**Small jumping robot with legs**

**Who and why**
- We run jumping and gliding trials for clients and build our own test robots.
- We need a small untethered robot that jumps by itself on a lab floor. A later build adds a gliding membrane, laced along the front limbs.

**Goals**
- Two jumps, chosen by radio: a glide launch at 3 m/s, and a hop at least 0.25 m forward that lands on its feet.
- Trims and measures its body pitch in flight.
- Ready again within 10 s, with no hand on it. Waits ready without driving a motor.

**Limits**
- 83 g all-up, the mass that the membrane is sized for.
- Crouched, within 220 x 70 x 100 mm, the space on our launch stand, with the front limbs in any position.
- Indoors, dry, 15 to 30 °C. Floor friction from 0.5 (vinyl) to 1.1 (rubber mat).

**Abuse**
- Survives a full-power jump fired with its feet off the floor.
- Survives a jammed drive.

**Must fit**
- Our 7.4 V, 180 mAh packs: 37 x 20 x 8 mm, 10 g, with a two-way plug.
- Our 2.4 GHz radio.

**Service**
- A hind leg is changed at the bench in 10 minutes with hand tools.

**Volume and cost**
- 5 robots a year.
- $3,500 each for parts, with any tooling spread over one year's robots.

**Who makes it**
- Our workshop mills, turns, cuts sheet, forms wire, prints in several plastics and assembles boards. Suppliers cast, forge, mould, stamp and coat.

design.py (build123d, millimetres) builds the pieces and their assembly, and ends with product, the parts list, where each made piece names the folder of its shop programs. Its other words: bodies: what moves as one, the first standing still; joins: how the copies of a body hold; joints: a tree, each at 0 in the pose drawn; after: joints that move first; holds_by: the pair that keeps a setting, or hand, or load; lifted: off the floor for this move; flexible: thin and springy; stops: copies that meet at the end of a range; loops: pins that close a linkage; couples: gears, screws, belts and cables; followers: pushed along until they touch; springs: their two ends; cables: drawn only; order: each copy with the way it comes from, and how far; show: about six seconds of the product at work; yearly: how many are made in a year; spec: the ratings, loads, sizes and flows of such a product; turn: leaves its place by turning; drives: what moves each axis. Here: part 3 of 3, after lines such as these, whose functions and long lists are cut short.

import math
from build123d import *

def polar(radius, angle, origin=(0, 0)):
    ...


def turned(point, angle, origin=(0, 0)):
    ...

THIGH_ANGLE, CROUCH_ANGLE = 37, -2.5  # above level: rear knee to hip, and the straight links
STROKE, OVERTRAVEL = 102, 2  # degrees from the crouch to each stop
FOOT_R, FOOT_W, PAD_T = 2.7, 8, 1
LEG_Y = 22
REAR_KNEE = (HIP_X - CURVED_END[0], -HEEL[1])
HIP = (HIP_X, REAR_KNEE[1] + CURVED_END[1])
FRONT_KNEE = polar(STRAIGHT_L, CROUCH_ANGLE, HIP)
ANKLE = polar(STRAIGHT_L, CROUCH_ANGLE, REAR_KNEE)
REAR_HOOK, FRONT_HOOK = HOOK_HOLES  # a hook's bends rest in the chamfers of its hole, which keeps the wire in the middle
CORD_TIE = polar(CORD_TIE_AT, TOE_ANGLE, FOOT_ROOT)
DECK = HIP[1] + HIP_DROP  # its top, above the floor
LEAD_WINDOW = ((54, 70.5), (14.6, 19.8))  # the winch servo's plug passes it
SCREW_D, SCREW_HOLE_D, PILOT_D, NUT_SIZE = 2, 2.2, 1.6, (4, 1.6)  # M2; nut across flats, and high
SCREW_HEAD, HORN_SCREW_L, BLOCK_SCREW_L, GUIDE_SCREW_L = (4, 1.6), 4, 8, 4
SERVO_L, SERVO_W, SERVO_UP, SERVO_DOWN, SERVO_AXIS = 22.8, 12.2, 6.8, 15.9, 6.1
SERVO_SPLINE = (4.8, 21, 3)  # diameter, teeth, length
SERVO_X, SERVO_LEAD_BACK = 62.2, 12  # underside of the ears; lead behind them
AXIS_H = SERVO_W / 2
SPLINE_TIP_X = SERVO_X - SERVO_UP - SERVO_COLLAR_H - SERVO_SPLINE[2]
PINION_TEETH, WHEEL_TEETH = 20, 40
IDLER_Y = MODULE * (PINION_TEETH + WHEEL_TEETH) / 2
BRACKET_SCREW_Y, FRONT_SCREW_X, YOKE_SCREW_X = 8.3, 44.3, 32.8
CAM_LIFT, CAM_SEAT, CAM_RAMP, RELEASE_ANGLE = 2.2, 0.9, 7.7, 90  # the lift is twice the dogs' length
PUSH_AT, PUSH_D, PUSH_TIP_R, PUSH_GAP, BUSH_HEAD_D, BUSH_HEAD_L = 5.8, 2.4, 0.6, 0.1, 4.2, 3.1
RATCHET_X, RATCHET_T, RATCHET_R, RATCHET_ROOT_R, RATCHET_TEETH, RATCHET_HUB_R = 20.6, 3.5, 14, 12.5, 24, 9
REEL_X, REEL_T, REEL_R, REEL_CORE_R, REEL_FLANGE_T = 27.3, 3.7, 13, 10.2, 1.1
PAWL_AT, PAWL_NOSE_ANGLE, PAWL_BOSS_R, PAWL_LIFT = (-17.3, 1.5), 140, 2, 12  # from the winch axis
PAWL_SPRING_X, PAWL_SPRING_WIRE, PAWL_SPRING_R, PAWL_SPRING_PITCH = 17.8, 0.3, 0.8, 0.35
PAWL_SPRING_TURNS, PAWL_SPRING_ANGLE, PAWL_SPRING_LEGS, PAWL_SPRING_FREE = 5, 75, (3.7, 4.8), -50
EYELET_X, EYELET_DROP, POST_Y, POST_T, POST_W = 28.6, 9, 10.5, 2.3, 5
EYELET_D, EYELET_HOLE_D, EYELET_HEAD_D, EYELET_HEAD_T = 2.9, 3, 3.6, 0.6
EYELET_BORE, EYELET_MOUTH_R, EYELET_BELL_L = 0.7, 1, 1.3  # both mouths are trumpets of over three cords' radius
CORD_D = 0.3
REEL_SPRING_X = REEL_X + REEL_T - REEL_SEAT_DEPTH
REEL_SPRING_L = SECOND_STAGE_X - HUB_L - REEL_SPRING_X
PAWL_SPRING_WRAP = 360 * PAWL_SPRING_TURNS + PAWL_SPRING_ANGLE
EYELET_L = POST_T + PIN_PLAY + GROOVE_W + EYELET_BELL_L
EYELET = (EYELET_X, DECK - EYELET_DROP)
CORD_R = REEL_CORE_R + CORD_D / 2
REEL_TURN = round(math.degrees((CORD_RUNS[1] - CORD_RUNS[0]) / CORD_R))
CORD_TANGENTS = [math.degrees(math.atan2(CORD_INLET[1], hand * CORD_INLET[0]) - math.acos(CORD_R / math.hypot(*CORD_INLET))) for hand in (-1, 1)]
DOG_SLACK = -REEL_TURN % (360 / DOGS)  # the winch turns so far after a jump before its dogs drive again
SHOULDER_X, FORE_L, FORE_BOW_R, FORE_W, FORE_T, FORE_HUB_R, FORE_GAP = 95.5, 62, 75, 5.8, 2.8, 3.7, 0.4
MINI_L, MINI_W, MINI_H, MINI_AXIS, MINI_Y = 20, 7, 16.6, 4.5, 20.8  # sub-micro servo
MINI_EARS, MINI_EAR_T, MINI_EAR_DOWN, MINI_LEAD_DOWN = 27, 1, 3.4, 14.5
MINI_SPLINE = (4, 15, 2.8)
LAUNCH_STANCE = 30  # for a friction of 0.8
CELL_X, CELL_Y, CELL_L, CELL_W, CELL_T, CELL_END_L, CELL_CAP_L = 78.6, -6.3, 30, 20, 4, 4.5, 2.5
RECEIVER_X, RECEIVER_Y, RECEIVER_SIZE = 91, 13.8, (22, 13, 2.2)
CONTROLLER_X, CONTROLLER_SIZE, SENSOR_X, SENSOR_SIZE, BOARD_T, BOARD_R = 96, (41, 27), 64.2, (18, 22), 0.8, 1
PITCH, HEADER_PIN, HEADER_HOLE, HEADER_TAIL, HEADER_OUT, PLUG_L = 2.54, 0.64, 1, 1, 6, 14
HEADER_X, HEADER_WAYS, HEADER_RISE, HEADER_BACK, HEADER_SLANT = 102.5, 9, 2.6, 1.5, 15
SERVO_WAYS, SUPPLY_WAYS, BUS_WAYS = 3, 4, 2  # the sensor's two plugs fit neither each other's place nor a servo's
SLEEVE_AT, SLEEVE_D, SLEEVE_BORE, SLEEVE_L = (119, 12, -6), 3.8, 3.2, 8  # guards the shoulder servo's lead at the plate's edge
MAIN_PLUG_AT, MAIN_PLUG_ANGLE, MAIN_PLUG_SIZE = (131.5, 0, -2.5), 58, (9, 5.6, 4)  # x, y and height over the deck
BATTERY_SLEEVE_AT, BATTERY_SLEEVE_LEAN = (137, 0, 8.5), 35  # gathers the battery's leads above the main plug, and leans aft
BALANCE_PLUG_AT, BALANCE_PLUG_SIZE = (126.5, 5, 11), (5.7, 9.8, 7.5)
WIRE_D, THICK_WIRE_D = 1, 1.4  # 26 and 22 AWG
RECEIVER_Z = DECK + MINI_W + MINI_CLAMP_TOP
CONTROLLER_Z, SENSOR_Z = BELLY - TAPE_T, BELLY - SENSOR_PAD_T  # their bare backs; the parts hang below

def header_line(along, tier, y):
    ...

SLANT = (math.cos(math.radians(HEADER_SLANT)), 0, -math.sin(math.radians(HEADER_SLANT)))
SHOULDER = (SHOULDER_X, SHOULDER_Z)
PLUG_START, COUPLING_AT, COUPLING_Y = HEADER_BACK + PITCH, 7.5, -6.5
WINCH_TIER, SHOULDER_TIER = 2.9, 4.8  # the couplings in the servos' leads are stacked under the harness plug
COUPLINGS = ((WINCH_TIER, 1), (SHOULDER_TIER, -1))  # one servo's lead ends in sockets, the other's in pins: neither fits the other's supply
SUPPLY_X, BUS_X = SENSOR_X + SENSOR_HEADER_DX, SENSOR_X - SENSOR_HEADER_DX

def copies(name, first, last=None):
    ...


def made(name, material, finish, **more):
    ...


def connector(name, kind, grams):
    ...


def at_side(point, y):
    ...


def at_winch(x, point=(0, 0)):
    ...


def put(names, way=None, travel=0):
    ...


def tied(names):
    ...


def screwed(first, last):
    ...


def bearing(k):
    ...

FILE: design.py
FORE, AFT, FAR, NEAR, ABOVE, BELOW = [1, 0, 0], [-1, 0, 0], [0, 1, 0], [0, -1, 0], [0, 0, 1], [0, 0, -1]
LEGS = (("right", 1, -LEG_Y), ("left", 2, LEG_Y))
PRINTS = ("Rear bracket", "Front bracket", "Winch clamp", "Motor pinion", "Idler wheel", "Idler pinion", "Output wheel", "Cam", "Ratchet", "Reel",
          "Pawl block", "Pawl", "Right cord guide", "Left cord guide", "Right hip bracket", "Left hip bracket", "Thigh", "Crank", "Coupler",
          "Shank", "Forelimbs", "Shoulder bracket", "Shoulder clamp")
WIRED = [pin for pin in copies("Pivot pin", 1, 5) + copies("Hip pin", 1, 2) for _ in range(2)] + copies("Ankle pin", 1, 2) + copies("Eyelet", 1, 2)
RESIN_WHITE = "#e6e6d8 plastic"
WINCH_SERVO = "micro servo 9 g, continuous rotation, 5 V 0.7 A, 0.15 N m"
SHOULDER_SERVO = "sub-micro digital servo 6 g, metal gears, ball-raced output, 7.4 V, 180 deg, 0.15 N m, 600 deg/s"
BEARING = "ball bearing MR63 3x6x2"
BATTERY = "LiPo pack 2S 7.4 V 180 mAh 25C with protection and thermistor"  # both on its own board, under the end tape
RECEIVER = "radio receiver 2.4 GHz, serial output, 5 V 30 mA"


def spline_thread(spline):
    return [{"male": False, "d": SCREW_D, "pitch": 0.4, "from": [0, 0, spline[2]], "to": [0, 0, spline[2] - 4]}]


def leg_steps(k, inside):
    along = at_side(polar(1, CROUCH_ANGLE), 0)
    return [put(f"Shank-{k}"), put(f"Ankle bumper-{k}", at_side(polar(1, CROUCH_ANGLE + 90), 0), 8), {"put": [f"Foot pad-{k}"], "in_place": "wound"},
            put(f"Thigh-{k}", [-along[0], 0, -along[2]], 80),
            put(f"@crank {k}", at_side(polar(1, -45), 0), 14), {"put": [f"Coupler-{k}"], "path": [at_side(polar(12, THIGH_ANGLE), 0), [0, -15, 0]]},
            put([*copies("Pivot pin", 2 * k - 1, 2 * k), f"Hip pin-{k}", f"Ankle pin-{k}"], inside, 16),
            *tied([*copies("Pin wire", 4 * k - 3, 4 * k), *copies("Pin wire", 9 + 2 * k, 10 + 2 * k), f"Pin wire-{14 + k}"]), put(f"Leg spring-{k}", NEAR, 10)]


def over_deck(x, y, z, way):
    return ["frame", [x, y, DECK + z], way]


def harness(colours, start, route, end, d=WIRE_D):
    """Wires side by side. Each station is a point over the deck, the way that the wires run there, and the step from wire to wire."""
    stations, middle = [start, *route, end], (len(colours) - 1) / 2
    return [{"d": d, "finish": f"{colour} plastic", "through": [over_deck(*(Vector(at) + Vector(step) * (k - middle)), way) for at, way, step in stations]}
            for k, colour in enumerate(colours)]


def plug_mouth(along, tier, y, way):
    x, y, z = header_line(along, tier, y)
    return (x, y, z - DECK), [way * part for part in SLANT], PITCHED


def header_mouth(tier, first, wires, way=1):
    """Where that many wires leave the harness plug, from way number first on, counted from the right side."""
    return plug_mouth(PLUG_START + PLUG_L, tier, (first + (wires - HEADER_WAYS) / 2) * PITCH, way)


def coupling_mouth(tier, end):
    return plug_mouth(COUPLING_AT + end * PLUG_L, tier, COUPLING_Y, 1)


def sensor_mouth(x):
    return (x, 0, SENSOR_Z - BOARD_T - PITCH - PLUG_L - DECK), ABOVE, PITCHED


def main_plug_mouth(end):
    x, z = polar(end * MAIN_PLUG_SIZE[0], MAIN_PLUG_ANGLE, MAIN_PLUG_AT[::2])
    return (x, MAIN_PLUG_AT[1], z), at_side(polar(-1, MAIN_PLUG_ANGLE), 0), PITCHED


def cord(side, hand, angle):
    """Braided polyethylene line, knotted at both ends: from the reel's core at that angle, over the eyelet's two mouths, and down to the foot."""
    bend, rise = EYELET_MOUTH_R + CORD_D / 2, EYELET_BORE / 2 + EYELET_MOUTH_R
    inner, outer = POST_Y - EYELET_HEAD_T + EYELET_MOUTH_R, POST_Y + EYELET_L - EYELET_MOUTH_R  # centres of the mouths' arcs
    way, (y, z) = [0, *polar(1, angle + 90)], polar(hand * bend, angle, (hand * inner, rise - EYELET_DROP))
    return {"d": CORD_D, "finish": "#8a9a8a plastic", "through": [
        ["reel", at_winch(REEL_X + REEL_T / 2, polar(CORD_R, angle)), way],
        over_deck(EYELET_X, y, z, way),
        over_deck(EYELET_X, hand * inner, rise - bend - EYELET_DROP, [0, hand, 0]),
        over_deck(EYELET_X, hand * outer, bend - rise - EYELET_DROP, [0, hand, 0]),
        ["frame", at_side((EYELET_X, EYELET[1] - rise), hand * (outer + bend))],
        [f"{side} shank", at_side(turned(CORD_TIE, CROUCH_ANGLE, REAR_KNEE), hand * (LEG_Y - FOOT_W / 2 - CORD_D / 2))]]}


RED, BLACK, BROWN, ORANGE, YELLOW = "#c8322a", "#151515", "#3c2420", "#d0783c", "#b8a460"
PURPLE, BLUE, GREEN, GREY, MAROON = "#40247c", "#143c70", "#14503c", "#5a5854", "#642420"
CELL_END_X = CELL_X + CELL_L  # the leads start under the end tape
TIGHT, FLIPPED, STACKED = (0, WIRE_D, 0), (0, -WIRE_D, 0), (0, 0, WIRE_D)
SPREAD, PITCHED, FANNED = (0, 2, 0), (0, PITCH, 0), (0, 0.9, -1.2)
WINCH_LEAD = ((SERVO_X + SERVO_LEAD_BACK, SERVO_AXIS, AXIS_H), FAR, STACKED)
SHOULDER_LEAD = ((SHOULDER_X + MINI_AXIS, MINI_Y - MINI_LEAD_DOWN, MINI_W / 2), FORE, TIGHT)
RECEIVER_LEAD = ((RECEIVER_X + RECEIVER_SIZE[0] / 2, RECEIVER_Y, RECEIVER_Z + RECEIVER_SIZE[2] / 2 - DECK), FORE, TIGHT)
SLEEVE_DOWN = Vector(at_side(polar(1, BATTERY_SLEEVE_LEAN - 90), 0))
BATTERY_ROUTE = [((122, -8, 10), [1, 0.3, 0.9], (-0.4, 1.6, -0.4)), ((128, -3, 16), [1, 0.8, 0.3], (-0.9, 1.4, 0)),
                 *[(Vector(BATTERY_SLEEVE_AT) - SLEEVE_DOWN * up, list(SLEEVE_DOWN), (0, THICK_WIRE_D, 0)) for up in (SLEEVE_L, 0)]]
BALANCE_ROUTE = [((123, 3, 4.5), [1, 0.5, 0.5], SPREAD)]
LEAD_WAY = [sum(ends) / 2 for ends in LEAD_WINDOW]
WINCH_ROUTE = [((76, 12, 10), [0.1, 0.5, 1], FLIPPED), ((70, 15, 14.5), [-1, 0.4, -0.1], FLIPPED), ((*LEAD_WAY, 7), BELOW, FLIPPED),
               ((*LEAD_WAY, -4), BELOW, FLIPPED), ((72, 14.5, -12.5), [1, -0.4, -0.1], STACKED), ((81, 4, -11), [0.5, -1, 0.1], (0.9, 0.5, 0.3)),
               ((87, -5, -10.5), [1, -0.6, 0], (0.9, 1.6, 0))]
SHOULDER_ROUTE = [((112, 9, 5), [1, 0.5, 0.2], TIGHT), ((*SLEEVE_AT[:2], SLEEVE_AT[2] + SLEEVE_L), BELOW, TIGHT), (SLEEVE_AT, BELOW, TIGHT),
                  ((115.5, 14.5, -15), [-0.6, 0, -1], TIGHT), ((111, 11, -23), [-0.5, -0.7, -1], (-0.7, 0.8, 0)), ((105, 4, -27.5), [-1, -0.9, 0], STACKED),
                  ((96, 1.5, -20.5), [-1, 0, 0.8], (0.7, 0, 0.9)), ((89.5, -2.5, -16), [-0.1, -1, 0.1], (1.2, 0, 0))]
WINCH_EXTENSION = [((124.5, -3.5, -18), [-0.1, 1, 0.9], PITCHED)]
SHOULDER_EXTENSION = [((124.5, -4, -24.5), [1, 1, 0.3], PITCHED), ((126.5, 3.5, -19.5), [0, 1, 1], PITCHED)]
RECEIVER_ROUTE = [((115, 8.5, 9.5), [1, -0.4, -0.3], TIGHT), ((122.5, 7.5, -1.5), [0.6, 0, -1], TIGHT), ((126, 7.5, -9), [0, 0, -1], SPREAD)]
SENSOR_SUPPLY_ROUTE = [((126, -13, -16), [0, -0.6, -1], (1.2, 1.2, -0.3)), ((116.5, -17, -21.5), AFT, FANNED), ((103, -16.5, -16), [-1, 0.1, 0.7], (-0.8, 0, -1.3)),
                       ((86, -14, -7.5), AFT, (0, -1.4, -0.4)), ((75, -13, -19), [-0.5, 0, -1], (1.4, -0.6, -0.5)), ((71.5, -6, -29), [-0.1, 1, -0.2], (1.3, 1.3, -0.6))]
SENSOR_BUS_ROUTE = [((122.3, -11.5, -15), [0, -1, 0], (1.2, 0, 0)), ((117, -13.7, -14.3), [-1, 0, 0.27], (0, -0.7, 0.8)), ((101, -13.2, -9.7), [-1, 0.2, 0.25], STACKED),
                    ((87, -9, -7.5), [-1, 0.2, -0.1], TIGHT), ((72, -8, -21), [-1, 0, -1], TIGHT), ((62, -4, -30), [-1, 0.6, -0.2], SPREAD)]

product = {
    "name": "Two-mode jumping robot",
    "yearly": 5,
    "pieces": {
        **made("Plate", "aluminium 7075-T6", "black anodised"),
        **{key: piece for name in PRINTS for key, piece in made(name, "resin", RESIN_WHITE).items()},
        **made("Winch shaft", "aluminium 7075-T6", "aluminium"),
        **made("Idler shaft", "aluminium 7075-T6", "aluminium"),
        **made("Push pin", "free-cutting steel 11SMnPb30", "blackened steel"),
        **made("Pin bush", "free-cutting steel 11SMnPb30", "blackened steel"),
        **made("Pivot pin", "aluminium 7075-T6", "black anodised"),
        **made("Hip pin", "aluminium 7075-T6", "black anodised"),
        **made("Ankle pin", "aluminium 7075-T6", "black anodised"),
        **made("Eyelet", "free-cutting steel 11SMnPb30", "blackened steel"),
        **made("Pin wire", "mild steel S235", "blackened steel", flexible=True),
        **made("Pawl axle", "stainless steel 304", "stainless steel"),
        **made("Pawl spring", "spring steel", "steel", flexible=True),
        **made("Reel spring", "spring steel", "steel"),
        **made("Leg spring", "spring steel", "steel", set=True),
        **made("Foot pad", "rubber", "#3a3a3c rubber"),
        **made("Bumper", "rubber NBR", "#e6e6d8 rubber"),
        **made("Ankle bumper", "rubber NBR", "#e6e6d8 rubber"),
        **made("Servo pad", "rubber", "#e6e6d8 rubber"),
        **made("Foam tape", "foam", "white foam"),
        **made("Sensor pad", "foam", "black foam"),
        **made("Controller board", "FR4", "#14452c plastic"),
        **made("Sensor board", "FR4", "#14452c plastic"),
        "Winch servo case": {"bought": WINCH_SERVO, "material": "PC", "finish": "#0c2a7c plastic", "grams": 8.3},
        "Winch servo output": {"bought": WINCH_SERVO, "material": "acetal (POM)", "finish": "white plastic", "grams": 0.7,
                               "threads": spline_thread(SERVO_SPLINE)},
        "Shoulder servo case": {"bought": SHOULDER_SERVO, "material": "PC", "finish": "black plastic", "grams": 5.7},
        "Shoulder servo output": {"bought": SHOULDER_SERVO, "material": "brass C360", "finish": "brass", "grams": 0.3,
                                  "threads": spline_thread(MINI_SPLINE)},
        "Servo saver": {"bought": "micro servo saver, 15 teeth, gives way above 0.16 N m", "material": "PA6", "finish": "black plastic", "grams": 0.6},
        "Bearing inner ring": {"bought": BEARING, "material": "bearing steel 100Cr6", "finish": "steel", "grams": 0.06},
        "Bearing outer ring": {"bought": BEARING, "material": "bearing steel 100Cr6", "finish": "steel", "grams": 0.14},
        "E-clip": {"bought": "DIN6799 3.2"},
        "Cross pin": {"bought": "ISO2338 1x12", "finish": "blackened steel"},
        "Idler pin": {"bought": "ISO2338 1x8", "finish": "blackened steel"},
        "Dowel": {"bought": "ISO2338 2x4"},
        "Cord keeper": {"bought": "ISO2338 1x10"},
        # Every screw and nut is set with a thread-locker that is safe on plastics.
        "Plate screw": {"bought": "ISO7045 M1.6x4", "finish": "blackened steel"},
        "Bracket screw": {"bought": "ISO7045 M1.6x6", "finish": "blackened steel"},
        "Plate nut": {"bought": "ISO4032 M1.6", "finish": "blackened steel"},
        "Horn screw": {"bought": "ISO7045 M2x4", "finish": "blackened steel"},
        "Hip bolt": {"bought": "ISO7045 M1.6x12", "finish": "blackened steel"},
        "Hip washer": {"bought": "plain washer for M1.6, 1.7 x 4 x 0.3", "material": "stainless steel 304", "finish": "stainless steel", "grams": 0.024},
        "Hip nut": {"bought": "ISO4032 M1.6", "finish": "blackened steel"},
        **{name: {"bought": f"nylon pan head screw M2x{length}", "material": "PA6", "finish": "white plastic", "grams": grams,
                  "threads": [{"male": True, "d": SCREW_D, "pitch": 0.4, "from": [0, 0, 0], "to": [0, 0, -length]}]}
           for name, length, grams in (("Block screw", BLOCK_SCREW_L, 0.05), ("Guide screw", GUIDE_SCREW_L, 0.03))},
        "Block nut": {"bought": "nylon nut M2", "material": "PA6", "finish": "white plastic", "grams": 0.02,
                      "threads": [{"male": False, "d": SCREW_D, "pitch": 0.4, "from": [0, 0, 0], "to": [0, 0, NUT_SIZE[1]]}]},
        **connector("Main header", "shrouded pin header 2x9, angled", 1.7),
        **connector("Harness plug", "crimp plug 2x9, sockets", 2),
        **connector("Sensor header", "shrouded pin header 1x4", 0.45),
        **connector("Supply plug", "crimp plug 1x4, sockets", 0.45),
        **connector("Bus header", "shrouded pin header 1x2", 0.25),
        **connector("Bus plug", "crimp plug 1x2, sockets", 0.25),
        **connector("Plug", "crimp plug 1x3, sockets", 0.35),
        **connector("Pin plug", "shrouded crimp plug 1x3, pins", 0.55),
        **{name: {"bought": "heat-shrink sleeve 4.8 x 8", "material": "LDPE", "finish": f"{colour} plastic", "grams": 0.03}
           for name, colour in (("Lead sleeve", "black"), ("Battery sleeve", RED))},
        "Battery cells": {"bought": BATTERY, "material": "foil pouch, lithium polymer", "finish": "aluminium", "grams": 9.2},
        "Battery end": {"bought": BATTERY, "material": "circuit board under polyimide tape", "finish": "#b89422 plastic", "grams": 0.6},
        "Battery cap": {"bought": BATTERY, "material": "PVC", "finish": "#34383a plastic", "grams": 0.2},
        "Main plug": {"bought": "battery plug and socket JST RCY, 2-way, 3 A", "material": "PA6", "finish": "#c8322a plastic", "grams": 0.6},
        "Balance plug": {"bought": "balance plug JST XH, 3-way", "material": "PA6", "finish": "white plastic", "grams": 0.3},
        "Receiver": {"bought": RECEIVER, "material": "FR4", "finish": "#9aa0a8 plastic", "grams": 1.5},
        "Receiver lamp": {"bought": RECEIVER, "material": "PC", "finish": "#2060ff plastic", "grams": 0.01},
        "Cable tie": {"bought": "cable tie 2.5 x 160, nylon, 80 N", "material": "PA6", "finish": "white plastic", "grams": 0.4, "flexible": True},
    },
    "bodies": {  # each pivot pin floats in both its links, and is counted to one of them
        "frame": ["Plate-1"],
        "motor": ["Winch servo output-1", "Motor pinion-1", "Horn screw-1"],
        "idler": ["Idler shaft-1", "Idler wheel-1", "Idler pinion-1", *copies("Idler pin", 1, 2), *copies("Bearing inner ring", 3, 4)],
        "shaft": ["Winch shaft-1", "Output wheel-1", "Cam-1", *copies("Cross pin", 1, 2), *copies("E-clip", 1, 2), *copies("Bearing inner ring", 1, 2)],
        "ratchet": ["Ratchet-1", "Pin bush-1"],
        "push pin": ["Push pin-1"],
        "reel": ["Reel-1"],
        "pawl": ["Pawl-1"],
        **{f"{side} crank": [f"Crank-{k}", f"Bumper-{k}", f"Pivot pin-{2 * k - 1}", *copies("Pin wire", 4 * k - 3, 4 * k - 2)] for side, k, _ in LEGS},
        **{f"{side} coupler": [f"Coupler-{k}"] for side, k, _ in LEGS},
        **{f"{side} shank": [f"Shank-{k}", f"Ankle bumper-{k}", f"Foot pad-{k}", f"Ankle pin-{k}", f"Pin wire-{14 + k}"] for side, k, _ in LEGS},
        "forelimbs": ["Forelimbs-1", "Servo saver-1", "Shoulder servo output-1", "Horn screw-2"],
    },
    "joins": [
        ["Pin bush-1", "Ratchet-1", "glue"], ["Bearing outer ring-1", "Rear bracket-1", "glue"],
        *[[ring, "Front bracket-1", "glue"] for ring in copies("Bearing outer ring", 2, 4)],
        # The winch shaft's inner rings sit on k5 journals against shoulders. The idler's are set with retaining compound.
        *[[ring, "Winch shaft-1", "press"] for ring in copies("Bearing inner ring", 1, 2)],
        *[[pin, "Winch shaft-1", "glue"] for pin in copies("Cross pin", 1, 2)],
        *[[ring, "Idler shaft-1", "glue"] for ring in copies("Bearing inner ring", 3, 4) + copies("Idler pin", 1, 2)],
        ["Cross pin-1", "Cam-1", "glue"], ["Cross pin-2", "Output wheel-1", "glue"],
        ["Idler pin-1", "Idler pinion-1", "glue"], ["Idler pin-2", "Idler wheel-1", "glue"],
        # The dowels are m6 in H7 holes that are open below: they are pressed in with retaining compound, which cures before the resin parts go on.
        *[[dowel, "Plate-1", "press"] for dowel in copies("Dowel", 1, 4)],
        ["Servo pad-1", "Winch clamp-1", "glue"], ["Servo saver-1", "Forelimbs-1", "glue"],
        *[[f"Bumper-{k}", f"Crank-{k}", "glue"] for k in (1, 2)], *[[f"Ankle bumper-{k}", f"Shank-{k}", "glue"] for k in (1, 2)],
        *[[clip, "Winch shaft-1", "snap"] for clip in copies("E-clip", 1, 2)],
        *[[wire, "Pawl block-1", "glue"] for wire in ("Pawl axle-1", "Cord keeper-1")],
        *[[f"Pin wire-{k}", pin, "tie"] for k, pin in enumerate(WIRED, 1)],
        *[[f"Eyelet-{k}", f"{side.title()} cord guide-1", "glue"] for side, k, _ in LEGS],
        *[[f"Foot pad-{k}", f"Shank-{k}", "glue"] for k in (1, 2)],
        *[[pad, "Plate-1", "glue"] for pad in ("Foam tape-1", "Foam tape-2", "Sensor pad-1")],
        ["Battery cells-1", "Foam tape-1", "glue"], ["Controller board-1", "Foam tape-2", "glue"], ["Sensor board-1", "Sensor pad-1", "glue"],
        ["Main header-1", "Controller board-1", "solder"],
        *[[header, "Sensor board-1", "solder"] for header in ("Sensor header-1", "Bus header-1")],
        # The plugs hold by their contacts' springs and pull off by hand
        ["Harness plug-1", "Main header-1", "press"], ["Supply plug-1", "Sensor header-1", "press"], ["Bus plug-1", "Bus header-1", "press"],
        *[[f"Plug-{k}", f"Pin plug-{k}", "press"] for k in (1, 2)],
        *[["Cable tie-1", name, "tie"] for name in ("Plate-1", "Battery cells-1", "Receiver-1")],
    ],
    # Forward, the cam's step drives push pin and ratchet, and the ratchet's dogs carry the reel round. Backward, the pawl holds the
    # ratchet, so that the cam trips: its ramp lifts the pin, the pin pushes the reel off the dogs, and the leg springs spin it.
    # Gears, cam face, push pin, dogs and the bores of ratchet and reel run in PTFE grease.
    "joints": [
        {"name": "winch", "type": "hinge", "on": "frame", "moves": "shaft", "at": at_winch(RATCHET_X), "axis": AFT},
        {"name": "idler", "type": "hinge", "on": "frame", "moves": "idler", "at": at_winch(FRONT_SCREW_X, (IDLER_Y, 0)), "axis": AFT},
        {"name": "motor", "type": "hinge", "on": "frame", "moves": "motor", "at": at_winch(SPLINE_TIP_X), "axis": AFT},
        # The trip turns one way only: the cam's step blocks the other
        {"name": "trip", "type": "hinge", "on": "shaft", "moves": "ratchet", "at": at_winch(RATCHET_X), "axis": AFT},
        {"name": "pawl", "type": "hinge", "on": "frame", "moves": "pawl", "at": at_winch(RATCHET_X, PAWL_AT), "axis": FORE, "range": [0, PAWL_LIFT]},
        {"name": "push pin", "type": "slide", "on": "ratchet", "moves": "push pin", "at": at_winch(RATCHET_X, (0, PUSH_AT)), "axis": FORE,
         "range": [0, CAM_LIFT]},
        {"name": "reel", "type": "turn-slide", "on": "frame", "moves": "reel", "at": at_winch(REEL_X), "axis": FORE,
         "range": {"slide": [0, CAM_LIFT - PUSH_GAP], "turn": [0, REEL_TURN]}, "after": {"trip": RELEASE_ANGLE},
         "holds_by": ["Reel-1", "Ratchet-1"], "lifted": True},
        *[joint for side, _, y in LEGS for joint in (
            {"name": f"{side} knee", "type": "hinge", "on": "frame", "moves": f"{side} shank", "at": at_side(REAR_KNEE, y), "axis": FAR,
             "range": [-OVERTRAVEL, STROKE]},
            {"name": f"{side} hip", "type": "hinge", "on": "frame", "moves": f"{side} crank", "at": at_side(HIP, y), "axis": FAR},
            {"name": f"{side} front knee", "type": "hinge", "on": f"{side} crank", "moves": f"{side} coupler", "at": at_side(FRONT_KNEE, y), "axis": FAR})],
        {"name": "shoulder", "type": "hinge", "on": "frame", "moves": "forelimbs", "at": at_side(SHOULDER, 0), "axis": NEAR, "range": [-90, 90],
         "after": {"trip": RELEASE_ANGLE, "reel.turn": REEL_TURN}, "lifted": True},
    ],
    # To call a leap off, the legs are held folded in one hand and let out after the trip; with a flat pack, a thumb slides the reel off its dogs.
    "stops": [{"joint": f"{side} knee", "at": angle, "between": [first, f"Thigh-{k}"]}
              for side, k, _ in LEGS for angle, first in ((-OVERTRAVEL, f"Crank-{k}"), (STROKE, f"Bumper-{k}"))],
    "loops": [{"between": [f"{side} coupler", f"{side} shank"], "at": at_side(ANKLE, y), "axis": FAR} for side, _, y in LEGS],
    "couples": [
        {"follows": "idler", "drive": "winch", "ratio": -WHEEL_TEETH / PINION_TEETH, "between": ["Idler pinion-1", "Output wheel-1"]},
        {"follows": "motor", "drive": "idler", "ratio": -WHEEL_TEETH / PINION_TEETH, "between": ["Motor pinion-1", "Idler wheel-1"]},
        # The cords only pull, 1.03 mm a degree at the crouch and 0.37 at the end of the stroke: this is their mean ratio
        *[{"follows": f"{side} knee", "drive": "reel.turn", "ratio": STROKE / REEL_TURN, "cable": True} for side, _, _ in LEGS],
    ],
    "followers": [
        {"joint": "pawl", "between": ["Pawl-1", "Ratchet-1"], "toward": -1},
        {"joint": "push pin", "between": ["Push pin-1", "Cam-1"], "toward": -1},
        {"joint": "reel.slide", "between": ["Reel-1", "Push pin-1", "Ratchet-1"], "toward": -1},
    ],
    "springs": [  # the leg springs stay stretched for seconds only: the robot is put away with its legs let out, or the resin would creep
        *[{"copy": f"Leg spring-{k}", "from": ["frame", at_side(REAR_HOOK, y)], "to": [f"{side} coupler", at_side(FRONT_HOOK, y)]} for side, k, y in LEGS],
        {"copy": "Reel spring-1", "from": ["reel", at_winch(REEL_SPRING_X)], "to": ["shaft", at_winch(REEL_SPRING_X + REEL_SPRING_L)]},
        {"copy": "Pawl spring-1", "from": ["frame", at_winch(PAWL_SPRING_X, turned((-PAWL_SPRING_LEGS[0], -PAWL_SPRING_R), 0, PAWL_AT))],
         "to": ["pawl", at_winch(PAWL_SPRING_X + PAWL_SPRING_PITCH * PAWL_SPRING_WRAP / 360,
                                 turned((PAWL_SPRING_LEGS[1], -PAWL_SPRING_R), PAWL_SPRING_ANGLE, PAWL_AT))]},
    ],
    # Rails: 7.4 V from the pack (4.5 A at most) through the main plug, which is the switch and the stop, and fuse F1 (2 A);
    #   5 V 2 A from converter U2; 3.3 V 0.6 A from regulator U3.
    # Winch servo: 5 V through switch Q1, which PF0 opens and which is off in reset; Q2 and R9 hold the 0.7 A of a stall to 0.39 A.
    #   Pulses from PA6 wind and trip; PA0 reads shunt R7 in its return. Shoulder servo: 7.4 V, 0.8 A stalled, pulses from PA7.
    #   Each has its own driver, and its three-core lead reaches the harness plug by a coupling and an extension.
    # Receiver: 5 V, 30 mA, serial into PA3. Motion sensor: 3.3 V, 4 mA, I2C on PA9 and PA10, interrupt on PB1, by six wires.
    "cables": [
        cord("right", -1, CORD_TANGENTS[0]), cord("left", 1, CORD_TANGENTS[1]),
        *harness((RED, BLACK), ((CELL_END_X, CELL_Y - 4, 7), FORE, (0, 3, -2)), BATTERY_ROUTE, main_plug_mouth(1), THICK_WIRE_D),
        *harness((RED, BLACK), main_plug_mouth(-1), [], header_mouth(0, 4, 2, -1)),
        *harness((RED, BLACK, BLACK), ((CELL_END_X, CELL_Y + 5, 4), FORE, TIGHT), BALANCE_ROUTE, (BALANCE_PLUG_AT, ABOVE, PITCHED)),
        *harness((ORANGE, MAROON, BROWN), WINCH_LEAD, WINCH_ROUTE, coupling_mouth(WINCH_TIER, -1)),
        *harness((YELLOW, MAROON, BLACK), coupling_mouth(WINCH_TIER, 1), WINCH_EXTENSION, header_mouth(1, 3, SERVO_WAYS, -1)),
        *harness((BROWN, MAROON, ORANGE), SHOULDER_LEAD, SHOULDER_ROUTE, coupling_mouth(SHOULDER_TIER, -1)),
        *harness((BLACK, MAROON, YELLOW), coupling_mouth(SHOULDER_TIER, 1), SHOULDER_EXTENSION, header_mouth(1, 6, SERVO_WAYS, -1)),
        *harness((YELLOW, BROWN, BLACK), RECEIVER_LEAD, RECEIVER_ROUTE, header_mouth(0, 6, 3, -1)),
        *harness((PURPLE, BLUE, GREEN, BLACK), header_mouth(0, 0, SUPPLY_WAYS), SENSOR_SUPPLY_ROUTE, sensor_mouth(SUPPLY_X), THICK_WIRE_D),
        *harness((ORANGE, GREY), header_mouth(1, 0, BUS_WAYS), SENSOR_BUS_ROUTE, sensor_mouth(BUS_X)),
    ],
    # Winch: rated is a third of the servo's stall torque, times 4, less 15% in the gears. Winding takes 0.11 N m at most (17 MPa at the
    # teeth's roots); peak is what the limiter lets through, 0.39 A (39 MPa), half of what the motor would give without it.
    "drives": [
        {"joint": "winch", "by": ["Winch servo case-1", "Winch servo output-1"], "rated": 0.17, "peak": 0.25, "speed": 125},
        {"joint": "shoulder", "by": ["Shoulder servo case-1", "Shoulder servo output-1"], "rated": 0.05, "peak": 0.15, "speed": 600},
    ],
    "order": [
        {"group": "idler set", "steps": [
            put("Front bracket-1"), put(bearing(4), FORE, 5), put(bearing(3), AFT, 12), put(bearing(2), AFT, 5), put("Idler pinion-1", ABOVE, 15),
            put("Idler shaft-1", FORE, 20), put("Idler wheel-1", FORE, 10), put(copies("Idler pin", 1, 2), ABOVE, 15)]},
        {"group": "shaft set", "steps": [
            put("Winch shaft-1"), put("E-clip-2", NEAR, 8), put("Ratchet-1", AFT, 28), put("E-clip-1", NEAR, 20), put("Pin bush-1", AFT, 25),
            put("Push pin-1", AFT, 25), put("Cam-1", AFT, 12), put("Cross pin-1", ABOVE, 20), put("Reel-1", FORE, 20), put("Reel spring-1", FORE, 18),
            put("Output wheel-1", FORE, 12), put("Cross pin-2", ABOVE, 22)]},
        {"group": "rear set", "steps": [put("Rear bracket-1"), put(bearing(1), FORE, 5)]},
        {"group": "winch", "steps": [put("@idler set"), put("@shaft set", AFT, 20), put("@rear set", AFT, 6)]},
        {"group": "clamp set", "steps": [put("Winch clamp-1"), put("Servo pad-1", BELOW, 15)]},
        {"group": "winch servo", "steps": [put(["Winch servo case-1", "Winch servo output-1"]), put("Motor pinion-1", AFT, 6), put("Horn screw-1", AFT, 8)]},
        {"group": "pawl set", "steps": [
            put("Pawl block-1"), put(copies("Block nut", 1, 2), FAR, 8), put("Pawl-1", ABOVE, 10), put("Pawl spring-1", ABOVE, 10),
            put("Pawl axle-1", AFT, 25), put("Cord keeper-1", FORE, 12)]},
        *[{"group": f"{side} guide", "steps": [put(f"{side.title()} cord guide-1"), put(f"Eyelet-{k}", [0, -y / LEG_Y, 0], 6), *tied([f"Pin wire-{16 + k}"])]}
          for side, k, y in LEGS],
        *[{"group": f"crank {k}", "steps": [put(f"Crank-{k}"), put(f"Bumper-{k}", at_side(polar(1, CROUCH_ANGLE - 90), 0), 8)]} for k in (1, 2)],
        *[{"group": f"{side} leg", "steps": leg_steps(k, [0, -y / LEG_Y, 0])} for side, k, y in LEGS],
        {"group": "controller", "steps": [put("Controller board-1"), put("Main header-1", BELOW, 5)]},
        {"group": "sensor", "steps": [put("Sensor board-1"), put(["Sensor header-1", "Bus header-1"], BELOW, 5)]},
        *[{"group": f"coupling {k}", "steps": [put(f"Plug-{k}"), put(f"Pin plug-{k}", list(Vector(SLANT) * way), 8)]} for k, (_, way) in enumerate(COUPLINGS, 1)],
        {"group": "forelimb set", "steps": [put("Forelimbs-1"), put("Servo saver-1", NEAR, 8)]},
        put("Plate-1"), put(copies("Dowel", 1, 4), ABOVE, 8), put("@winch", ABOVE, 15), screwed(1, 4),
        {"put": ["@winch servo"], "path": [[8, 0, 0], [0, 0, 25]]}, put("@clamp set", ABOVE, 25), screwed(5, 8),
        put(["Right hip bracket-1", "Left hip bracket-1"], BELOW, 15), put(copies("Bracket screw", 1, 4), BELOW, 25), put(copies("Plate nut", 1, 4), ABOVE, 25),
        put("@pawl set", NEAR, 20), put("@right guide", BELOW, 10), put(copies("Block screw", 1, 2), BELOW, 18),
        put("@left guide", BELOW, 10), put(copies("Guide screw", 1, 2), BELOW, 18),
        put("Shoulder bracket-1", ABOVE, 25), screwed(9, 10),
        put("@forelimb set", FORE, 30), put("Pivot pin-5", NEAR, 12), *tied(copies("Pin wire", 9, 10)),
        {"put": ["Shoulder servo case-1", "Shoulder servo output-1"], "path": [[0, -4, 0], [0, 0, 25]]},
        put("Shoulder clamp-1", ABOVE, 25), screwed(11, 12), put("Horn screw-2", FAR, 8),
        # A leg goes on, and comes off, with two bolts from the outside: the bracket's pockets hold their nuts.
        *[step for side, k, y in LEGS for step in (
            put(copies("Hip nut", 2 * k - 1, 2 * k), [0, -y / LEG_Y, 0], 8), put(f"@{side} leg", [0, y / LEG_Y, 0], 15),
            *[put(f"{name}-{n}", [0, y / LEG_Y, 0], 15) for n in (2 * k - 1, 2 * k) for name in ("Hip washer", "Hip bolt")])],
        put("Foam tape-1", ABOVE, 25), put(["Battery cells-1", "Battery end-1", "Battery cap-1"], ABOVE, 25),
        put(["Foam tape-2", "Sensor pad-1"], BELOW, 10), put("@controller", BELOW, 10), put("@sensor", BELOW, 10),
        put(["Receiver-1", "Receiver lamp-1"], ABOVE, 15), *tied(["Cable tie-1"]),
        put("Harness plug-1", list(SLANT), 25), put(["Supply plug-1", "Bus plug-1"], BELOW, 10),
        # The couplings, the sleeves and the battery's plugs hang on their leads, and come with them
        *[put(f"@coupling {k}", list(SLANT), 45) for k in (1, 2)], put("Lead sleeve-1", ABOVE, 15), put("Main plug-1", FORE, 15),
        put("Battery sleeve-1", FORE, 15), put("Balance plug-1", ABOVE, 15),
    ],
    "show": [
        {"move": {"shoulder": LAUNCH_STANCE}, "seconds": 0.3},  # the stance for the leap
        {"move": {"winch": -RELEASE_ANGLE, "trip": RELEASE_ANGLE}, "seconds": 0.8},  # the cam trips
        {"move": {"reel.turn": REEL_TURN}, "seconds": 0.3},  # the jump
        {"move": {"shoulder": 80}, "seconds": 0.3},  # pitch is trimmed in flight
        {"move": {"shoulder": -40}, "seconds": 0.5},
        {"move": {"shoulder": 0}, "seconds": 0.3},
        {"move": {"winch": 0, "trip": 0}, "seconds": 0.8, "steady": True},  # the cam lets the pin down
        {"move": {"winch": DOG_SLACK}, "seconds": 0.4, "steady": True},  # the dogs close
        {"move": {"winch": DOG_SLACK + REEL_TURN, "reel.turn": 0}, "seconds": 3.5, "steady": True},  # the next crouch
    ],
    "spec": {"grams": 83, "volts": 7.4, "loads": [{"joint": "winch", "newton_metres": 0.17}],
             "work": [{"drive": "reel.turn", "by": "motor", "out": "right knee", "travel": STROKE, "rated": 170}]},
}
